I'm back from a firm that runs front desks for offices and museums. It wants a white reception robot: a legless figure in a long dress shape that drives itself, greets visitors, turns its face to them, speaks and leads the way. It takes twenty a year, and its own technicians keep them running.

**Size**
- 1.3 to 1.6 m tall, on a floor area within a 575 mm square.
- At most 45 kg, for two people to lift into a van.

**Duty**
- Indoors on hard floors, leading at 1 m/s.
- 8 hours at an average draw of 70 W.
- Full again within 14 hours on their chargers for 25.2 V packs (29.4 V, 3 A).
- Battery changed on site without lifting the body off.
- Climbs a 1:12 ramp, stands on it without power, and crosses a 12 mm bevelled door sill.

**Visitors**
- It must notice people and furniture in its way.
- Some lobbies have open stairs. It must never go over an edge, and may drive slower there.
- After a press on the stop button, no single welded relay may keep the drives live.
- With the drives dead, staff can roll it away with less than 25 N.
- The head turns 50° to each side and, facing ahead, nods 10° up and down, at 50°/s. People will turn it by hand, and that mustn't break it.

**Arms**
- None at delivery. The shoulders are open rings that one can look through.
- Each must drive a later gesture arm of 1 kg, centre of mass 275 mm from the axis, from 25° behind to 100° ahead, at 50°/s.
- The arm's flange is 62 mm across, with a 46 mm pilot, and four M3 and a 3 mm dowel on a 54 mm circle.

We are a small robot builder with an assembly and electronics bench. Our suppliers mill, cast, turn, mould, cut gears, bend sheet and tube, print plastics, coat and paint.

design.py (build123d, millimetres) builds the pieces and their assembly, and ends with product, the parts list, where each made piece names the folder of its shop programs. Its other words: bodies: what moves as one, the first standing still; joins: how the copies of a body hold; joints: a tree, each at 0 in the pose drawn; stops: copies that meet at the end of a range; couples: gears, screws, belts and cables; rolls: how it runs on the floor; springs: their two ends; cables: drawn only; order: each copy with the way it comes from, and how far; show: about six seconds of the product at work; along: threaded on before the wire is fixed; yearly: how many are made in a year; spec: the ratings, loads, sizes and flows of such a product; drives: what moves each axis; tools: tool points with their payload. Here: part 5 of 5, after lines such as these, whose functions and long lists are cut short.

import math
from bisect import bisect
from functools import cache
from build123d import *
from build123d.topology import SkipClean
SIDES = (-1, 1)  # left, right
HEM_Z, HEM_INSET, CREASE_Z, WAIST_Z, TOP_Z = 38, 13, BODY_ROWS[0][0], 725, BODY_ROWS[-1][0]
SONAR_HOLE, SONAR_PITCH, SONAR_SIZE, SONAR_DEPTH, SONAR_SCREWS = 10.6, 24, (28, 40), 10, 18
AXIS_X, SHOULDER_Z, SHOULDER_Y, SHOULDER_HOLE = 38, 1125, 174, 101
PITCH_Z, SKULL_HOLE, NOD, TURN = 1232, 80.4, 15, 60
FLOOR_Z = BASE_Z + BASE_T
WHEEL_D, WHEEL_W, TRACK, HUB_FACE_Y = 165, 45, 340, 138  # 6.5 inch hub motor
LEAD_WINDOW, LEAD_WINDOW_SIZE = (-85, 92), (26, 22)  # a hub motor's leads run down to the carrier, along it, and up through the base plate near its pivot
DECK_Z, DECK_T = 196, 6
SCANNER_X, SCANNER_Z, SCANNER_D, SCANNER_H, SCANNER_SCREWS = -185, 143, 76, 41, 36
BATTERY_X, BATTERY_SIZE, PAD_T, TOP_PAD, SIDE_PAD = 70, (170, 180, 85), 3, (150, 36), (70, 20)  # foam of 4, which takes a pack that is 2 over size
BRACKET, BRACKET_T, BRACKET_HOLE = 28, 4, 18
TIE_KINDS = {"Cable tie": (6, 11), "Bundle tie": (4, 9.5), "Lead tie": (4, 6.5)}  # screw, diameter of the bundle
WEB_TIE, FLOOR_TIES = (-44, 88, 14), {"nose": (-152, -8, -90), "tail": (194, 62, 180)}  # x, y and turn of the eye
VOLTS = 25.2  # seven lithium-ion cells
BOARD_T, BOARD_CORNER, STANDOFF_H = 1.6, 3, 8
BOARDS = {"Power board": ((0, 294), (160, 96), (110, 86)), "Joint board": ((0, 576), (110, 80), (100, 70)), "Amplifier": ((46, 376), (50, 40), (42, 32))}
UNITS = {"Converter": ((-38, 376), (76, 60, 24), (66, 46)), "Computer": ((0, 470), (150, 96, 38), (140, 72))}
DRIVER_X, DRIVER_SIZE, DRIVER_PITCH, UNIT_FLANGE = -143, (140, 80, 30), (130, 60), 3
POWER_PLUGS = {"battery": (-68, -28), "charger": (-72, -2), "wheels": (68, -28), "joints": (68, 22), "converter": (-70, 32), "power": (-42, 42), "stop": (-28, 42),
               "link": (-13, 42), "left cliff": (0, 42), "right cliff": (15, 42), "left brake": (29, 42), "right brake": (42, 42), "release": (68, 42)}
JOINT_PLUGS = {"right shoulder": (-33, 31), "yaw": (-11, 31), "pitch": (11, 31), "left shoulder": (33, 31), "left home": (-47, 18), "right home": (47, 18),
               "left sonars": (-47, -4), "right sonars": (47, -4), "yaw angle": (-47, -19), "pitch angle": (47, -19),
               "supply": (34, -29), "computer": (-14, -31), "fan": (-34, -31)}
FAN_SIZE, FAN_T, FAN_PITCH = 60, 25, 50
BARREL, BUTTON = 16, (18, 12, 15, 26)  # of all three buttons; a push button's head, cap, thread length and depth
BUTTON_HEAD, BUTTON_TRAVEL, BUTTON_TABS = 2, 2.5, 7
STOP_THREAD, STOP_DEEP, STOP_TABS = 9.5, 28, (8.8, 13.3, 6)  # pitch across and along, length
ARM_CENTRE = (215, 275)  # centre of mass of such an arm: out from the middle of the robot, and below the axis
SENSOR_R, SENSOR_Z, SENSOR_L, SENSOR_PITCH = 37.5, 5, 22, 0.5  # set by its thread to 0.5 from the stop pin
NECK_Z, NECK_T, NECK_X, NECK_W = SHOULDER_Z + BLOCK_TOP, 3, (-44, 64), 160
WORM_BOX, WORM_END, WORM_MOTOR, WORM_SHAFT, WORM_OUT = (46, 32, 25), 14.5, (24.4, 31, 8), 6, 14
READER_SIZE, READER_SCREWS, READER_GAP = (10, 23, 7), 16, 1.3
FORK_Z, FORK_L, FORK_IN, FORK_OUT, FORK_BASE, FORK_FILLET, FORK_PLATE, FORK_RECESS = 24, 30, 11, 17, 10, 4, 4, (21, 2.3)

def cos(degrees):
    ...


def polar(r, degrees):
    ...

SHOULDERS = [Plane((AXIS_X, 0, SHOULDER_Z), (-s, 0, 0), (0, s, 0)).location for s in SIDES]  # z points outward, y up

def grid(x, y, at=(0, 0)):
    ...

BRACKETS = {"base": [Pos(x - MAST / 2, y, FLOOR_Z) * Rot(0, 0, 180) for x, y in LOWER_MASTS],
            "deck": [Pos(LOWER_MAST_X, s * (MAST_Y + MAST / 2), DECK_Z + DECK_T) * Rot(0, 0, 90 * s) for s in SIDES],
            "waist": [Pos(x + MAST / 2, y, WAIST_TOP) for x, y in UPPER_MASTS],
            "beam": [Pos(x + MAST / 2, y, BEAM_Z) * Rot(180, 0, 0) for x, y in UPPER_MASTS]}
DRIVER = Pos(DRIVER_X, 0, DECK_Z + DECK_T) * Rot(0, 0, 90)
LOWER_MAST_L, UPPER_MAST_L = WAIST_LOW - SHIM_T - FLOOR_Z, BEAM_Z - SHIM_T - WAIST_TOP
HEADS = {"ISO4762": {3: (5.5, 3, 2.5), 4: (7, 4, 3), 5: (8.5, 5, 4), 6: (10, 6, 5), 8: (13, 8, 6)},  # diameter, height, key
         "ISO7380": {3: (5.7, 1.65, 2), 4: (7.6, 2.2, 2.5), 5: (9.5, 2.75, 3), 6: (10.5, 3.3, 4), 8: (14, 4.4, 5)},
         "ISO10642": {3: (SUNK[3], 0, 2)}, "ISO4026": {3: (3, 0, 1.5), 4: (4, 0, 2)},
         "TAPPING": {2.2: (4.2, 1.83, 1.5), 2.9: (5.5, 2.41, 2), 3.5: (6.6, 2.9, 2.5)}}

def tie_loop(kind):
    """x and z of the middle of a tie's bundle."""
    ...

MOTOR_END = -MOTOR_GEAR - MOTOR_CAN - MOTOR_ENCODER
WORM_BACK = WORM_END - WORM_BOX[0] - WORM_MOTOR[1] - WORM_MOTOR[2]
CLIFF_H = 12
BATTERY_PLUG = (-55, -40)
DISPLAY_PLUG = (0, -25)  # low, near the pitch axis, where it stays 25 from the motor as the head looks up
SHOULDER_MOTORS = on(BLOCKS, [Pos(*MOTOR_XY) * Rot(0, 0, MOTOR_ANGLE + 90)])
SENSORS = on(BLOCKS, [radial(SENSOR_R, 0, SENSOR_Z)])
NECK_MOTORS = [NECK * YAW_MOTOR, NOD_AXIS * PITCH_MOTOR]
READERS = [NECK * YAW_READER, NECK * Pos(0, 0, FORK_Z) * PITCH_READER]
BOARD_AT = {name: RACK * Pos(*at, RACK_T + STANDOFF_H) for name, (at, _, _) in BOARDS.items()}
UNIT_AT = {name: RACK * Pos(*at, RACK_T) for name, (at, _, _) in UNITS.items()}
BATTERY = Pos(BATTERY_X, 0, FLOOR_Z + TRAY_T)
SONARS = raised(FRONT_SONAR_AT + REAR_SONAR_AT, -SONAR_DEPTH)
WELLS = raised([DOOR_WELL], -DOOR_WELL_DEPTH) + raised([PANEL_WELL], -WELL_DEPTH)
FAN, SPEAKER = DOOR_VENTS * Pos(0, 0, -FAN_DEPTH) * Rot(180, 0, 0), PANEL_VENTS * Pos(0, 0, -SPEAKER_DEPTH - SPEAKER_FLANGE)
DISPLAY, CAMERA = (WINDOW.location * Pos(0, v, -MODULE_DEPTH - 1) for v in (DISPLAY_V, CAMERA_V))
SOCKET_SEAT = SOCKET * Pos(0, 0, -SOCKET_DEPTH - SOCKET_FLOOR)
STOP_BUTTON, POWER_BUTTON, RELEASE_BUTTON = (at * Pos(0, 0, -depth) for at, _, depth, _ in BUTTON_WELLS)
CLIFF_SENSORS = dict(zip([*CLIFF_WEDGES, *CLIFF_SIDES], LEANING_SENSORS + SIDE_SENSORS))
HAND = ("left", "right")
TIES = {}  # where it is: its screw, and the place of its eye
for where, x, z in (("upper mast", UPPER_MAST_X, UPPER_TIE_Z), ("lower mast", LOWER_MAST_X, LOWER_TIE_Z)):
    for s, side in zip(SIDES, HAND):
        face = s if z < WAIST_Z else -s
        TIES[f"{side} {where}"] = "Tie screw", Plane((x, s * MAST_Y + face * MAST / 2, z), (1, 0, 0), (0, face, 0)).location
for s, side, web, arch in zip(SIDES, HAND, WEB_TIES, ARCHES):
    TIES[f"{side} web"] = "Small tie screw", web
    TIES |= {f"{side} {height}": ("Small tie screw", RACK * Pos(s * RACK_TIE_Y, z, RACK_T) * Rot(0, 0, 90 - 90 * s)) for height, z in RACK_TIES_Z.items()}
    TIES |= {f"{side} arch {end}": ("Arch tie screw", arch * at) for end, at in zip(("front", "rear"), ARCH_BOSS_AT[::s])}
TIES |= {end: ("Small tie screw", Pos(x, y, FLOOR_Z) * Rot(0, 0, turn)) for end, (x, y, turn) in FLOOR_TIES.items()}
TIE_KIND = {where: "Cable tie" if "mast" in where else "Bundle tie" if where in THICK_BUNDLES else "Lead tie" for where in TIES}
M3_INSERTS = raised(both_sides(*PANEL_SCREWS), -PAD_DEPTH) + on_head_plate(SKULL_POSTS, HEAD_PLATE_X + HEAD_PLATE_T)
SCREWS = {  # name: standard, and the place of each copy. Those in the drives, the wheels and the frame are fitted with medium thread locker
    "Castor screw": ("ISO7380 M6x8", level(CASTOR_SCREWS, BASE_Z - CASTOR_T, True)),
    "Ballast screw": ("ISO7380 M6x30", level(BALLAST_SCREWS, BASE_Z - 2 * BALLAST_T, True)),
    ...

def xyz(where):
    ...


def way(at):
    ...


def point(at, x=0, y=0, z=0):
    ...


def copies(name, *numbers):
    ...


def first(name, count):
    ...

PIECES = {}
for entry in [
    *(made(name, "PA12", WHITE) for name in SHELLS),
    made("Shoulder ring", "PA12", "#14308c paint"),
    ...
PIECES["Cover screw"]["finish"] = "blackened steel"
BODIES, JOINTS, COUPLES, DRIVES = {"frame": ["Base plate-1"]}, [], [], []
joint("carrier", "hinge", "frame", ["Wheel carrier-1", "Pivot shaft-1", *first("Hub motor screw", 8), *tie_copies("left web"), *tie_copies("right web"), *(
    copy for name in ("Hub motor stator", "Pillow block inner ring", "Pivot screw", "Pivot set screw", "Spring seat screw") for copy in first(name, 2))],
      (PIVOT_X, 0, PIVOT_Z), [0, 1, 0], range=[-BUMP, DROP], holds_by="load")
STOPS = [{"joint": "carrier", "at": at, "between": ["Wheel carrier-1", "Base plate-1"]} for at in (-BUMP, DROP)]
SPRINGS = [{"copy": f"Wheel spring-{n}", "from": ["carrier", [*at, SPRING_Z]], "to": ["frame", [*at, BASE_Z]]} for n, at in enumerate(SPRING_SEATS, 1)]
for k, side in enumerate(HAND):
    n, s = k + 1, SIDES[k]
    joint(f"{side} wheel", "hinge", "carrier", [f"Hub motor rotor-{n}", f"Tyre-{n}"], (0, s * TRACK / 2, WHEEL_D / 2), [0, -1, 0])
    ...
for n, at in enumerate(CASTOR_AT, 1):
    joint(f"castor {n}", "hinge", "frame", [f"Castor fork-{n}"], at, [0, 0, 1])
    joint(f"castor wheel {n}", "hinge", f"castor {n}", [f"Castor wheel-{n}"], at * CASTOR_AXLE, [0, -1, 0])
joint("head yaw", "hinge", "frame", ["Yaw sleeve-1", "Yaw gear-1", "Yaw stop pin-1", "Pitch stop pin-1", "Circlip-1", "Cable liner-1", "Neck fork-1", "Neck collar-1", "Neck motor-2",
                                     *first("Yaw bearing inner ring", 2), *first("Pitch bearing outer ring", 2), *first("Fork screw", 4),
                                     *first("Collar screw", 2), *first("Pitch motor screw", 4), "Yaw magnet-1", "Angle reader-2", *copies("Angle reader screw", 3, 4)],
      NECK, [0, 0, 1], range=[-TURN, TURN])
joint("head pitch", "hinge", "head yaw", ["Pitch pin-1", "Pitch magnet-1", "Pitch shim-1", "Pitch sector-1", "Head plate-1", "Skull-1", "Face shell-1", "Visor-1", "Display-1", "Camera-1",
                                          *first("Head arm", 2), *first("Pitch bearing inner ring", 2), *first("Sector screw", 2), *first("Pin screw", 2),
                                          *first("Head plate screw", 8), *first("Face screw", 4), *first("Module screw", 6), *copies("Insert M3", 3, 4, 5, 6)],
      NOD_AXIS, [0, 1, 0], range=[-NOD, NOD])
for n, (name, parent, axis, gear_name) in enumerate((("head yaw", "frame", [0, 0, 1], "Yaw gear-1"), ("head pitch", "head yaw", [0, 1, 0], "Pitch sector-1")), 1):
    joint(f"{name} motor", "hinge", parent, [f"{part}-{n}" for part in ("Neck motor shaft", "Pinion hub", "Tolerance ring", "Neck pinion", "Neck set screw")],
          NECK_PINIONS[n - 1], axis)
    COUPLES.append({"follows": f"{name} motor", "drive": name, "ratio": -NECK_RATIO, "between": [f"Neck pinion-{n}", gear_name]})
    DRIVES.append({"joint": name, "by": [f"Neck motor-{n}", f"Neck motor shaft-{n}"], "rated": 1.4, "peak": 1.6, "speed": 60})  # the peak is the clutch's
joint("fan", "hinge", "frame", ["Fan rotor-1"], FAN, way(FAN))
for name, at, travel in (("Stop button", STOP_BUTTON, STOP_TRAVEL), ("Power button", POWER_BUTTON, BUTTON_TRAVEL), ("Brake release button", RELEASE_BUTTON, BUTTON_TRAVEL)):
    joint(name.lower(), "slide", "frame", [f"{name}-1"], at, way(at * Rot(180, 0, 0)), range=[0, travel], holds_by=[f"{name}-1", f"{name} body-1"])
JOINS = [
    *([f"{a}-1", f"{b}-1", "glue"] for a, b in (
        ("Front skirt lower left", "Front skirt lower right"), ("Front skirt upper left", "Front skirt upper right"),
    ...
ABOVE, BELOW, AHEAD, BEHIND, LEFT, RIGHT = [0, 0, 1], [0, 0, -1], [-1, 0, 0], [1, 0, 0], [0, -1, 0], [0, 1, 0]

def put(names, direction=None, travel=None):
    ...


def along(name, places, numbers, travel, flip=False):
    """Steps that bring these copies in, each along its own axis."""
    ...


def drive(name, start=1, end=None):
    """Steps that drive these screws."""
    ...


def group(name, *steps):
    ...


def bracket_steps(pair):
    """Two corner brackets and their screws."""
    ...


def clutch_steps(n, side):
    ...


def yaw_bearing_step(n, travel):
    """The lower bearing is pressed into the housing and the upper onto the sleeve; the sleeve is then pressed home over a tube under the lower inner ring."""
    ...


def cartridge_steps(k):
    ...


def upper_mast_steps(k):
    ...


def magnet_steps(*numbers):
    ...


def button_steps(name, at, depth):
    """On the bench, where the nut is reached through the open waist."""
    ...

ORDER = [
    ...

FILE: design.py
    group("neck", put("Yaw housing-1"), yaw_bearing_step(1, 10),
          put("Neck plate-1", ABOVE, 10), *drive("Yaw housing screw"), put(["Neck motor-1", "Neck motor shaft-1"], BELOW, 20), *drive("Yaw motor screw"),
          *clutch_steps(1, ABOVE), put("@sleeve", ABOVE, 40), put("Circlip-1", BELOW, 8),
          put("Yaw magnet-1", BELOW, 8), put("Angle reader-1", BELOW, 12), *drive("Angle reader screw", 1, 2),
          put("Neck collar-1", ABOVE, 170), *drive("Collar screw")),
    group("upper frame", put("Waist plate-1"), put("Waist grommet-1", ABOVE, 12), *upper_mast_steps(0), *upper_mast_steps(1), *drive("Mast screw", 3, 4),
          put(copies("Slot nut", 5, 6), ABOVE, UPPER_MAST_L + 10), put(copies("Slot nut", 7, 8), ABOVE, 30), *bracket_steps(2), put(copies("Mast shim", 3, 4), ABOVE, 10),
          group("beam", put("Shoulder beam-1"), put("Beam grommet-1", ABOVE, 12)), put("@beam", ABOVE, 20), *drive("Mast screw", 5, 6), *bracket_steps(3),
          put("@block 1", ABOVE, 20), put("@block 2", ABOVE, 130), *drive("Block screw"), put("@neck", ABOVE, 40), *drive("Neck plate screw")),
    put(first("Mast shim", 2), ABOVE, 30), put("@upper frame", ABOVE, 30), *drive("Mast screw", 7, 8), *drive("Waist screw"),
    group("torso", put("Torso lower-1"), put("Torso upper-1", ABOVE, 20), put(copies("Insert M4", 7, 8), BELOW, 130),
          *along("Insert M3", M3_INSERTS, (1, 2), 12), *magnet_steps(3, 4), *button_steps("Power button", POWER_BUTTON, 44), *button_steps("Stop button", STOP_BUTTON, 20),
          *button_steps("Brake release button", RELEASE_BUTTON, 44)),
    {"put": ["@torso"], "path": [[0, 0, 238], [106, 0, 0], [0, 0, 420]]},
    put(first("Torso screw", 2), BELOW, 130),  # these and the bracket's screws are driven straight up from outside, where the back panel will be
    group("catch", put("Panel bracket-1"), put("Clinch nut-1", AHEAD, 6)), put("@catch", BEHIND, 60), put(first("Panel bracket screw", 2), BELOW, 130),
    *cartridge_steps(0), *cartridge_steps(1),
    {"put": ["Stop button contacts-1"], "path": [xyz(STOP_BUTTON.z_axis.direction * -6), [0, 0, 80], [120, 0, 0]]},
    group("skull", put("Skull-1"), put(copies("Insert M3", 3, 4, 5, 6), AHEAD, 12)), put("@skull", ABOVE, 170),
    put("Head plate-1", AHEAD, 80), *drive("Head plate screw"),
    group("face", put("Face shell-1"), put(["Display-1", "Camera-1"], way(DISPLAY * Rot(180, 0, 0)), 90), *drive("Module screw")),
    put("@face", AHEAD, 110), *along("Face screw", SCREWS["Face screw"][1], range(1, 5), 75), put("Visor-1", way(DISPLAY), 20),
    group("back panel", put("Back panel-1"), *magnet_steps(7, 8),
          put([f"Loudspeaker {part}-1" for part in ("frame", "magnet", "cone", "terminals")], way(SPEAKER * Rot(180, 0, 0)), 20), *drive("Speaker screw")),
    put("@back panel", BEHIND, 190), *drive("Panel screw"),
    group("door", put("Door left-1"), put("Door right-1", RIGHT, 20), *magnet_steps(5, 6), put(["Fan frame-1", "Fan rotor-1"], way(FAN), 20), *drive("Fan screw")),
    put("@door", BEHIND, 280), *along("Cover washer", WELLS, (1, 2), 25), *along("Cover screw", WELLS, (1, 2), 35),
]

# ---- Cables. Each lead but the single wires is one round cable of several cores, and its plugs and service loops are left out
# The leads in the base are tied down before the rear skirt goes on; its sonars and the charge socket are then plugged through the door's opening, so they need no loop
BEND = 3.6  # bend radius in diameters


def cable(d, colour, *corners):
    """A cable in straight runs with a bend at each corner. A body's name among the corners holds those after it."""
    body, stops = "frame", []
    for corner in corners:
        if isinstance(corner, str):
            body = corner
        else:
            stops.append((body, Vector(corner)))
    ways = [(b[1] - a[1]).normalized() for a, b in zip(stops, stops[1:])]
    through = [(*stops[0], ways[0])]
    for (body, at), before, after in zip(stops[1:], ways, ways[1:]):
        leg = max(BEND * d * math.tan(math.radians(before.get_angle(after)) / 2), d)
        through += [(body, at - before * leg, before), (body, at + after * leg, after)]
    through.append((*stops[-1], ways[-1]))
    return {"d": d, "finish": f"{colour} plastic", "through": [[body, xyz(at), xyz(heading)] for body, at, heading in through]}


def plug(name, lane, pin=0):
    """A plug on one of the two boards, and the corner behind it at x = lane."""
    owner, spot = ("Power board", POWER_PLUGS[name]) if name in POWER_PLUGS else ("Joint board", JOINT_PLUGS[name])
    at = point(BOARD_AT[owner], spot[0] + pin, spot[1], BOARD_T + 4)
    return at, Vector(lane, at.Y, at.Z)


def port(unit, u, v, lane):
    """A socket on the back of a unit, and the corner behind it at x = lane."""
    at = point(UNIT_AT[unit], u, v, UNITS[unit][1][2])
    return at, Vector(lane, at.Y, at.Z)


def side_port(s, v, reach, height=20):
    """A socket in a side of the computer, and the corner beside it at y = reach."""
    at = point(UNIT_AT["Computer"], s * (UNITS["Computer"][2][0] / 2 - 6), v, height)
    return at, Vector(at.X, s * reach, at.Z)


def in_tie(where, r, angle):
    """A point in a tie's loop; angle 0 lies away from its eye, and 90 away from what carries it."""
    (x, z), (u, v) = tie_loop(TIE_KIND[where]), polar(r, angle)
    return point(TIES[where][1], x + u, 0, z + v)


def tied(where, d, angle, heading, before=14, after=14):
    """The corners before and after a tie, for a lead that lies against its loop."""
    at = in_tie(where, (TIE_KINDS[TIE_KIND[where]][1] - d) / 2, angle)
    return [at + Vector(heading) * reach for reach in (-before, after) if reach]


def up_rack(side, d, angle, before=18):
    """The way up an edge of the rack plate, through its two upper ties."""
    return *tied(f"{side} middle", d, angle, ABOVE, before, 0), *tied(f"{side} high", d, angle, ABOVE, 0, 16)


def down_mast(k, lead):
    """The way of a thin lead from the foot of the rack plate, behind the deck, to the tie on the lower mast."""
    on_rack, on_mast = {"brake": ((40, 90), 40), "sonar": ((343, 330), 115), "cliff": ((190, 210), 190)}[lead]
    return *tied(f"{HAND[k]} low", 3, on_rack[k], BELOW, 22, 36), *tied(f"{HAND[k]} lower mast", 3, on_mast, BELOW, 14, 14 if lead == "brake" else 18)


def riser(s, k, top):
    """The way up through the grommets, as the k-th of the five leads that are tied to the mast on side s, or in their middle."""
    at = in_tie(f"{HAND[s > 0]} upper mast", *((0, 0) if k is None else (3.3, 90 + 72 * k)))
    return Vector(at.X, at.Y, WAIST_Z - 40), Vector(at.X, at.Y, top)


def motor_lead(k):
    """A shoulder motor's socket lies on the far side of the chest; its lead leaves through the notch in the other block."""
    socket, out = (point(SHOULDER_MOTORS[k], 0, -7.16, MOTOR_END - reach) for reach in (1, 44))
    low, top = riser(-SIDES[k], 0, 975)
    return cable(4, "black", *plug(f"{HAND[k]} shoulder", -22), low, top, top + (24, 0, 24), (out.X, out.Y, 1025), out, socket)


def through_neck(s, k, x, y):
    """The way up a mast and through the hollow sleeve, so far off its axis; the leads at the back cross lower."""
    z = NECK_Z - 42 - 6 * (x > 0)
    return *riser(s, k, z), (AXIS_X + x, y, z), "head yaw", (AXIS_X + x, y, NECK_Z + FORK_Z + FORK_BASE + 3)


def tab(at, x, y, depth, reach):
    """The corner behind a button's terminal, and that terminal."""
    return point(at, x, y, -depth - reach), point(at, x, y, -depth)


def cliff_plug(name, s, reach=18):
    """One of the two plugs on a cliff sensor, and the corner above it."""
    return [point(CLIFF_SENSORS[name], 0, 4.5 * s, CLIFF_H + z) for z in (0, reach)]


def to_hub(k, d, x, angle):
    """The way through the base plate, along the carrier to its tie, and up into the middle of a hub motor's face. The lead flexes only between that tie and the mast's."""
    s, tie = SIDES[k], f"{HAND[k]} web"
    ahead = Vector(*polar(1, 180 + s * WEB_TIE[2]))
    middle = in_tie(tie, 0, 0).X
    window, under_hub = tied(tie, d, angle, -ahead, (middle - LEAD_WINDOW[0]) / cos(WEB_TIE[2]), (x - middle) / cos(WEB_TIE[2]))
    return (window.X, window.Y, FLOOR_Z + 12), "carrier", window, under_hub, (under_hub.X, under_hub.Y, WHEEL_D / 2), (under_hub.X, s * (HUB_FACE_Y + 4), WHEEL_D / 2)


def over_arch(k, end, angle):
    """The way up the front of a wheel arch to its tie there, or from its rear tie down its back, clear of the battery strap."""
    s, lift = SIDES[k], Vector(0, 0, 3 * cos(angle))
    if end == "front":
        return Vector(-84, s * 112, 120) + lift, *tied(f"{HAND[k]} arch front", 3, angle, BEHIND, 14 + cos(angle), 0)
    return *tied(f"{HAND[k]} arch rear", 3, angle, BEHIND, 0, 12), Vector(72, s * 134, 178) + lift


def round_wheel(k):
    """The cliff sensors' leads from a front corner over the wheel arch to the sensor beside the tyre, and the start of the one that goes on from there."""
    s, side = SIDES[k], HAND[k]
    ahead, behind = (cliff_plug(f"{side} side", end)[0] for end in (1, -1))
    up, down = over_arch(k, "front", 0), over_arch(k, "rear", 0)
    return ([*cliff_plug(f"{side} front", -s), *up, (ahead.X, up[-1].Y, up[-1].Z), (ahead.X, ahead.Y, up[-1].Z), ahead],
            [behind, (behind.X, behind.Y, down[0].Z), (behind.X, down[0].Y, down[0].Z), *down])


def sonar_plug(k, upper, reach=40):
    v = SONAR_PITCH / 2 * (1 if upper else -1)
    return point(SONARS[k], 0, v, -BOARD_T - 6), point(SONARS[k], 0, v, -reach)


DRIVER_BACK, DRIVER_Z = DRIVER_X + DRIVER_SIZE[1] / 2, DECK_Z + DECK_T + DRIVER_SIZE[2] / 2
BATTERY_OUT = point(BATTERY, *BATTERY_PLUG, BATTERY_SIZE[2] + 8)
AMPLIFIER, SIDE_LANE = BOARD_AT["Amplifier"], side_port(1, 0, 0)[0].X
EARTH = point(BOARD_AT["Power board"], *grid(*BOARDS["Power board"][2])[0], BOARD_T + 1.65)  # on the screw in the plated hole
EARTH_SCREW = point(BRACKETS["base"][0], BRACKET_HOLE, 0, BRACKET_T + HEADS["ISO7380"][6][1])
YAW_PLUG, PITCH_PLUG = point(NECK_MOTORS[0], WORM_BACK + 4, 0, -23.7), point(NECK_MOTORS[1], WORM_BACK + 4, 11.2, -WORM_BOX[2] / 2)
CABLES = [
    cable(8, "red", BATTERY_OUT, *plug("battery", BATTERY_OUT.X)[::-1]),
    cable(2.5, "green", EARTH, EARTH + (12, 0, 0), EARTH + (12, 0, -50), (-52, -24, 170), (EARTH_SCREW.X, -24, 135), EARTH_SCREW + (0, 0, 36), EARTH_SCREW),
    cable(5, "red", point(SOCKET_SEAT, z=-12), point(SOCKET_SEAT, z=-36), (100, -140, 186), *tied("left arch rear", 5, 90, AHEAD, 14, 36), *plug("charger", -11)[::-1]),
    cable(8, "red", *plug("wheels", -10), (-10, 18, DRIVER_Z - 8), (DRIVER_BACK, 18, DRIVER_Z - 8)),
    *(cable(6, "black", (DRIVER_BACK, s * 8, DRIVER_Z + 4), (-44, s * 8, DRIVER_Z + 4), (-44, s * 80, DRIVER_Z + 4), (-44, s * 80, 190),
            *tied(f"{HAND[k]} lower mast", 6, 300, BELOW), *to_hub(k, 6, -2.6, 215)) for k, s in enumerate(SIDES)),
    *(cable(3, "brown", *plug(f"{side} brake", 4), (4, SIDES[k] * 92, 268), *down_mast(k, "brake"), *to_hub(k, 3, 3.6, 35)) for k, side in enumerate(HAND)),
    cable(3, "grey", *plug("left cliff", -2), (-2, -60, 246), (-20, -84, 256), *down_mast(0, "cliff"), (-136, -80, 112),
          *tied("nose", 3, 180, AHEAD, 20, 12), *cliff_plug("nose", -1)[::-1]),
    cable(3, "grey", *cliff_plug("nose", 1), *tied("nose", 3, 0, BEHIND, 12, 14), *cliff_plug("left front", -1)[::-1]),
    cable(3, "grey", *plug("right cliff", -22), (-22, 50, 290), (-26, 86, 284), *down_mast(1, "cliff"), *cliff_plug("right front", 1)[::-1]),
    *(cable(3, "grey", *round_wheel(k)[0]) for k in (0, 1)),
    cable(3, "grey", *round_wheel(0)[1], (100, -134, 165), *cliff_plug("left rear", -1)[::-1]),
    cable(3, "grey", *round_wheel(1)[1], (150, 112, 130), *tied("tail", 3, 0, LEFT, 16, 14), (172, 18, 118), *cliff_plug("tail", -1, 23)[::-1]),
    cable(3, "grey", *cliff_plug("tail", 1), (178, 25, 110), *tied("tail", 3, 180, RIGHT, 12, 28), *cliff_plug("right rear", -1)[::-1]),
    cable(3, "grey", *plug("link", 4), *port("Computer", -13, -28, 4)[::-1]),
    cable(5, "red", *plug("converter", -10), *port("Converter", 0, -14, -10)[::-1]),
    cable(5, "red", *plug("joints", -2), *plug("supply", -2)[::-1]),
    cable(4, "yellow", *port("Converter", 0, 16, -2), *port("Computer", -40, -28, -2)[::-1]),
    cable(3, "yellow", point(UNIT_AT["Converter"], 27, 0, 14), point(AMPLIFIER, -21.5, 0, 6)),
    cable(3, "grey", *side_port(1, -22, 90), point(AMPLIFIER, 44, 0, 6), point(AMPLIFIER, 21.5, 0, 6)),
    *(cable(2, colour, *(point(AMPLIFIER, 18 + 1.5 * s, 4, z) for z in (BOARD_T + 8, 27 - 1.5 * s)), *up_rack("right", 2, 100 - 30 * s), (-18 - 1.5 * s, 66, 630), *riser(1, 3.5 + s / 2, 890),
            point(SPEAKER, 3 * s, -52, -26), point(SPEAKER, 3 * s, -29.7, -20.3)) for s, colour in zip(SIDES, ("black", "red"))),
    cable(4, "grey", *side_port(-1, -22, 92), (SIDE_LANE, -92, 330), *tied("left low", 4, 112, BELOW, 50, 10), (-30, -80, 200), (-40, -14, 180),
          (-115, 0, SCANNER_Z + 8), (SCANNER_X + SCANNER_D / 2, 0, SCANNER_Z + 8)),
    cable(4, "grey", *side_port(-1, -8, 102), (SIDE_LANE, -102, 380), (-58, -98, 330), *tied("left low", 4, 268, BELOW, 30, 19), (-90, -102, DRIVER_Z),
          (DRIVER_X, -102, DRIVER_Z), point(DRIVER, 6 - DRIVER_PITCH[0] / 2, 0, 15)),
    cable(3, "grey", *port("Computer", -16, 34, -4), *plug("computer", -4)[::-1]),
    cable(2.5, "black", *plug("fan", 20), point(FAN, 0, 60, 3), point(FAN, 0, FAN_SIZE / 2 - 0.2, 3)),
    *(cable(1.6, colour, *plug("stop", -22, 2.5 * k - 3.75), (-22, 1.2 * k - 80, 370 + 1.6 * k), *up_rack("left", 1.6, 122 + 40 * k), (-28, 2.5 * k - 3.75, WAIST_Z - 40),
            *tab(STOP_BUTTON, *at, STOP_DEEP + STOP_TABS[2], 10)) for k, (colour, at) in enumerate(zip(("blue", "brown") * 2, grid(*STOP_TABS[:2])))),
    *(cable(2, colour, *plug(name, -22, w), (-22, s * 80 + w, 356), *up_rack(side, 2, angle - 22 * s * w, 42), (-14, s * 16 + w, WAIST_Z - 40), (-14, s * 16 + w, 800 - s * w),
            (-16 - s * w, s * 80, 800 - s * w), (-52, s * 84 + w, 782 - s * w), *tab(button, min(w, 0) * BARREL / 5, 0, BUTTON[3] + BUTTON_TABS, 15))
      for s, side, name, button, angle in zip(SIDES, HAND, ("power", "release"), (POWER_BUTTON, RELEASE_BUTTON), (48, 212)) for w, colour in ((-1.25, "blue"), (1.25, "brown"))),
    motor_lead(0), motor_lead(1),
    cable(2, "grey", *plug("yaw angle", -14), (-14, -38, 640), *riser(-1, None, 1146), (-10, -14, point(READERS[0], z=3.5).Z), point(READERS[0], -16, 0, 3.5), point(READERS[0], -5, 0, 3.5)),
    cable(2, "grey", *plug("pitch angle", -14), (-14, 38, 640), *through_neck(1, None, 2.5, 5), (AXIS_X + 2.5, 5, 1220), (62, 5, 1220),
          (62, *xyz(point(READERS[1], z=3.5))[1:]), (AXIS_X + READER_SIZE[1] / 2, *xyz(point(READERS[1], z=3.5))[1:])),
    cable(3.5, "black", *plug("yaw", -24), *riser(-1, 4, 1107), (YAW_PLUG.X, YAW_PLUG.Y, 1107), YAW_PLUG),
    cable(3, "grey", *plug("left home", -25), *riser(-1, 3, 1106), (114, -30, 1106), point(SENSORS[0], z=SENSOR_L + 16), point(SENSORS[0], z=SENSOR_L)),
    cable(3, "grey", *plug("right home", -25), *riser(1, 2, 1080), point(SENSORS[1], z=SENSOR_L + 16), point(SENSORS[1], z=SENSOR_L)),
    cable(3.5, "black", *plug("pitch", -24), *through_neck(-1, 1, 4.5, 0), (48, 0, PITCH_Z - 6), (66, 0, 1270), (66, PITCH_PLUG.Y, PITCH_PLUG.Z), PITCH_PLUG),
    cable(4.5, "black", *side_port(1, 8, 94), (SIDE_LANE, 88, 620), *through_neck(1, 1, -3, 3.5), (28, 4, PITCH_Z - 5),
          (17, 4, 1247), "head pitch", point(DISPLAY, *DISPLAY_PLUG, -26), point(DISPLAY, *DISPLAY_PLUG, -BOARD_T - 7)),
    cable(3.5, "grey", *side_port(-1, 8, 94), (SIDE_LANE, -88, 620), *through_neck(-1, 2, -3, -3.5), (28, -4, PITCH_Z - 5),
          (17, -6, 1247), "head pitch", (-8, -20, 1275), (0, -20, 1356), point(CAMERA, z=-24), point(CAMERA, z=-BOARD_T - 5)),
    *(lead for k, (s, side) in enumerate(zip(SIDES, HAND)) for lead in (
        cable(3, "grey", *plug(f"{side} sonars", -20), (-20, s * 104, 556), (-48, s * 104, 556), *tied(f"{side} high", 3, 310, ABOVE, 16, 20), (-120, s * 104, 610), *sonar_plug(2 + k, True)[::-1]),
        cable(3, "grey", *sonar_plug(2 + k, False), (-120, s * 104, 500), *tied(f"{side} middle", 3, 310, BELOW, 24, 14), *down_mast(k, "sonar"), *sonar_plug(k, True)[::-1]),
        cable(3, "grey", *sonar_plug(k, False), *over_arch(k, "front", 180), *over_arch(k, "rear", 180), (120, s * 160, 165), *sonar_plug(4 + k, False, 30)[::-1]))),
]


product = {
    "name": "Reception robot",
    "yearly": 20,
    "pieces": PIECES,
    "bodies": BODIES,
    "joins": JOINS,
    "joints": JOINTS,
    "stops": STOPS,
    "couples": COUPLES,
    "springs": SPRINGS,
    "rolls": {"along": AHEAD, "wheels": [*([f"{side} wheel", f"Tyre-{n}"] for n, side in enumerate(HAND, 1)),
                                         *([f"castor wheel {n}", f"Castor wheel-{n}"] for n in range(1, 5))]},
    "drives": DRIVES,
    # Each hub is rated for a gesture arm of 1 kg, which isn't fitted; at its centre of mass it asks 2.7 N m when held level
    "tools": [{"on": f"Shoulder hub-{k + 1}", "at": xyz(point(SHOULDERS[k], 0, -ARM_CENTRE[1], ARM_CENTRE[0])), "payload_kg": 1} for k in (0, 1)],
    # Battery rail: 25.2 V (29.4 V full) from the pack by the 8 mm lead, with a 20 A fuse on the power board; the green lead ties its minus to the frame.
    #   The charge socket feeds the pack through a 5 A fuse and a diode, at 3 A. Its third pin, which the charger's plug ties to minus, keeps the drive rail off.
    # Drive rail: 25.2 V, 16 A at most, behind two 30 A relays in series. Each contact of the stop button carries the coil of one; the second also carries the precharge relay and both brakes.
    #   The power board's controller closes the first, fills the capacitors through the precharge relay and 22 ohm, then closes the second. With any one relay welded, the stop button
    #   or switching off still leaves the rail dead. The controller reads both coils' feeds and the volts behind each relay, and locks out on a welded one.
    #   After a stop it keeps them open until the button is twisted free and the power button is pressed. The computer stays on.
    #   Wheel driver (8 mm lead): each hub motor, 5 A rated, with its Hall sensors and encoder, by one 6 mm lead. It is set to draw 10 A at most, and to change speed by 0.5 m/s2;
    #   a castor lifts at 2 m/s2.
    #   Brakes (3 mm leads): 0.3 A each. Without current their springs close them in 20 ms: they hold the robot on 10 degrees, and stop it from 1 m/s in 0.3 m.
    #   Brake release (two 2 mm wires): while its button is held, it feeds both brakes from the pack through a 2 A fuse of its own, also with the stop pressed, the power off or a fault;
    #   the robot then rolls with some 17 N. The controller reads it, and stops and locks the drives. It shuts the robot down at 22 V, which leaves an hour's charge for the release.
    #   Joint board (7.5 A fuse, 5 mm lead): four H-bridges, limited to 2 A for each shoulder motor and 0.6 A for each neck motor; motor and encoder share a six-core lead.
    #   Its controller reads this rail, and clears all moves when it drops.
    #   A changeover relay for each shoulder motor takes it off its bridge and shorts it while this rail is dead, so that an arm sinks slowly.
    # Logic rail: 25.2 V, 3.3 A, behind the main relay and a 5 A fuse: converter, relay coils, brakes, joint board, two home switches and, through 47 ohm, the fan. The power button closes that relay,
    #   and the controller holds it; a long press asks the computer to shut down, and the relay drops when it has.
    # 12 V rail: 5 A from the converter: computer and amplifier, which drives the loudspeaker.
    # 5 V rails: 1 A from the joint board for its controller, four encoders, two angle readers and two chains of three sonars; 0.5 A from the power board for its controller
    #   and two chains of four cliff sensors; 2 A from the computer's ports for scanner, display and camera.
    # Signals: computer to wheel driver (CAN), joint board and power board (serial) and amplifier. Display, camera, pitch motor and pitch reader leads pass through the hollow neck.
    #   Cliff sensors (shielded four-core leads, I2C): the power board's controller asks each by its address every 10 ms. A range more than 30 off the floor's, a bad checksum or no answer
    #   makes it open both drive relays and cut the brakes' current, so that their springs stop the robot.
    "cables": CABLES,
    "order": ORDER,
    "show": [{"move": {"roll": 450}, "seconds": 1.6},
             {"move": {"head yaw": 50, "head pitch": 6, "left shoulder": 100}, "seconds": 1.7},
             {"move": {"head yaw": -50, "head pitch": 0, "left shoulder": 0, "right shoulder": 100}, "seconds": 1.7},
             {"move": {"head yaw": 0, "head pitch": -14, "right shoulder": 40}, "seconds": 1},
             {"move": {"head pitch": 0, "right shoulder": 0, "roll": 700}, "seconds": 1}],
    "spec": {"grams": 42700,
             "size": [520, 494, 1445], "volts": VOLTS, "watts": 70, "run_hours": 8},
}
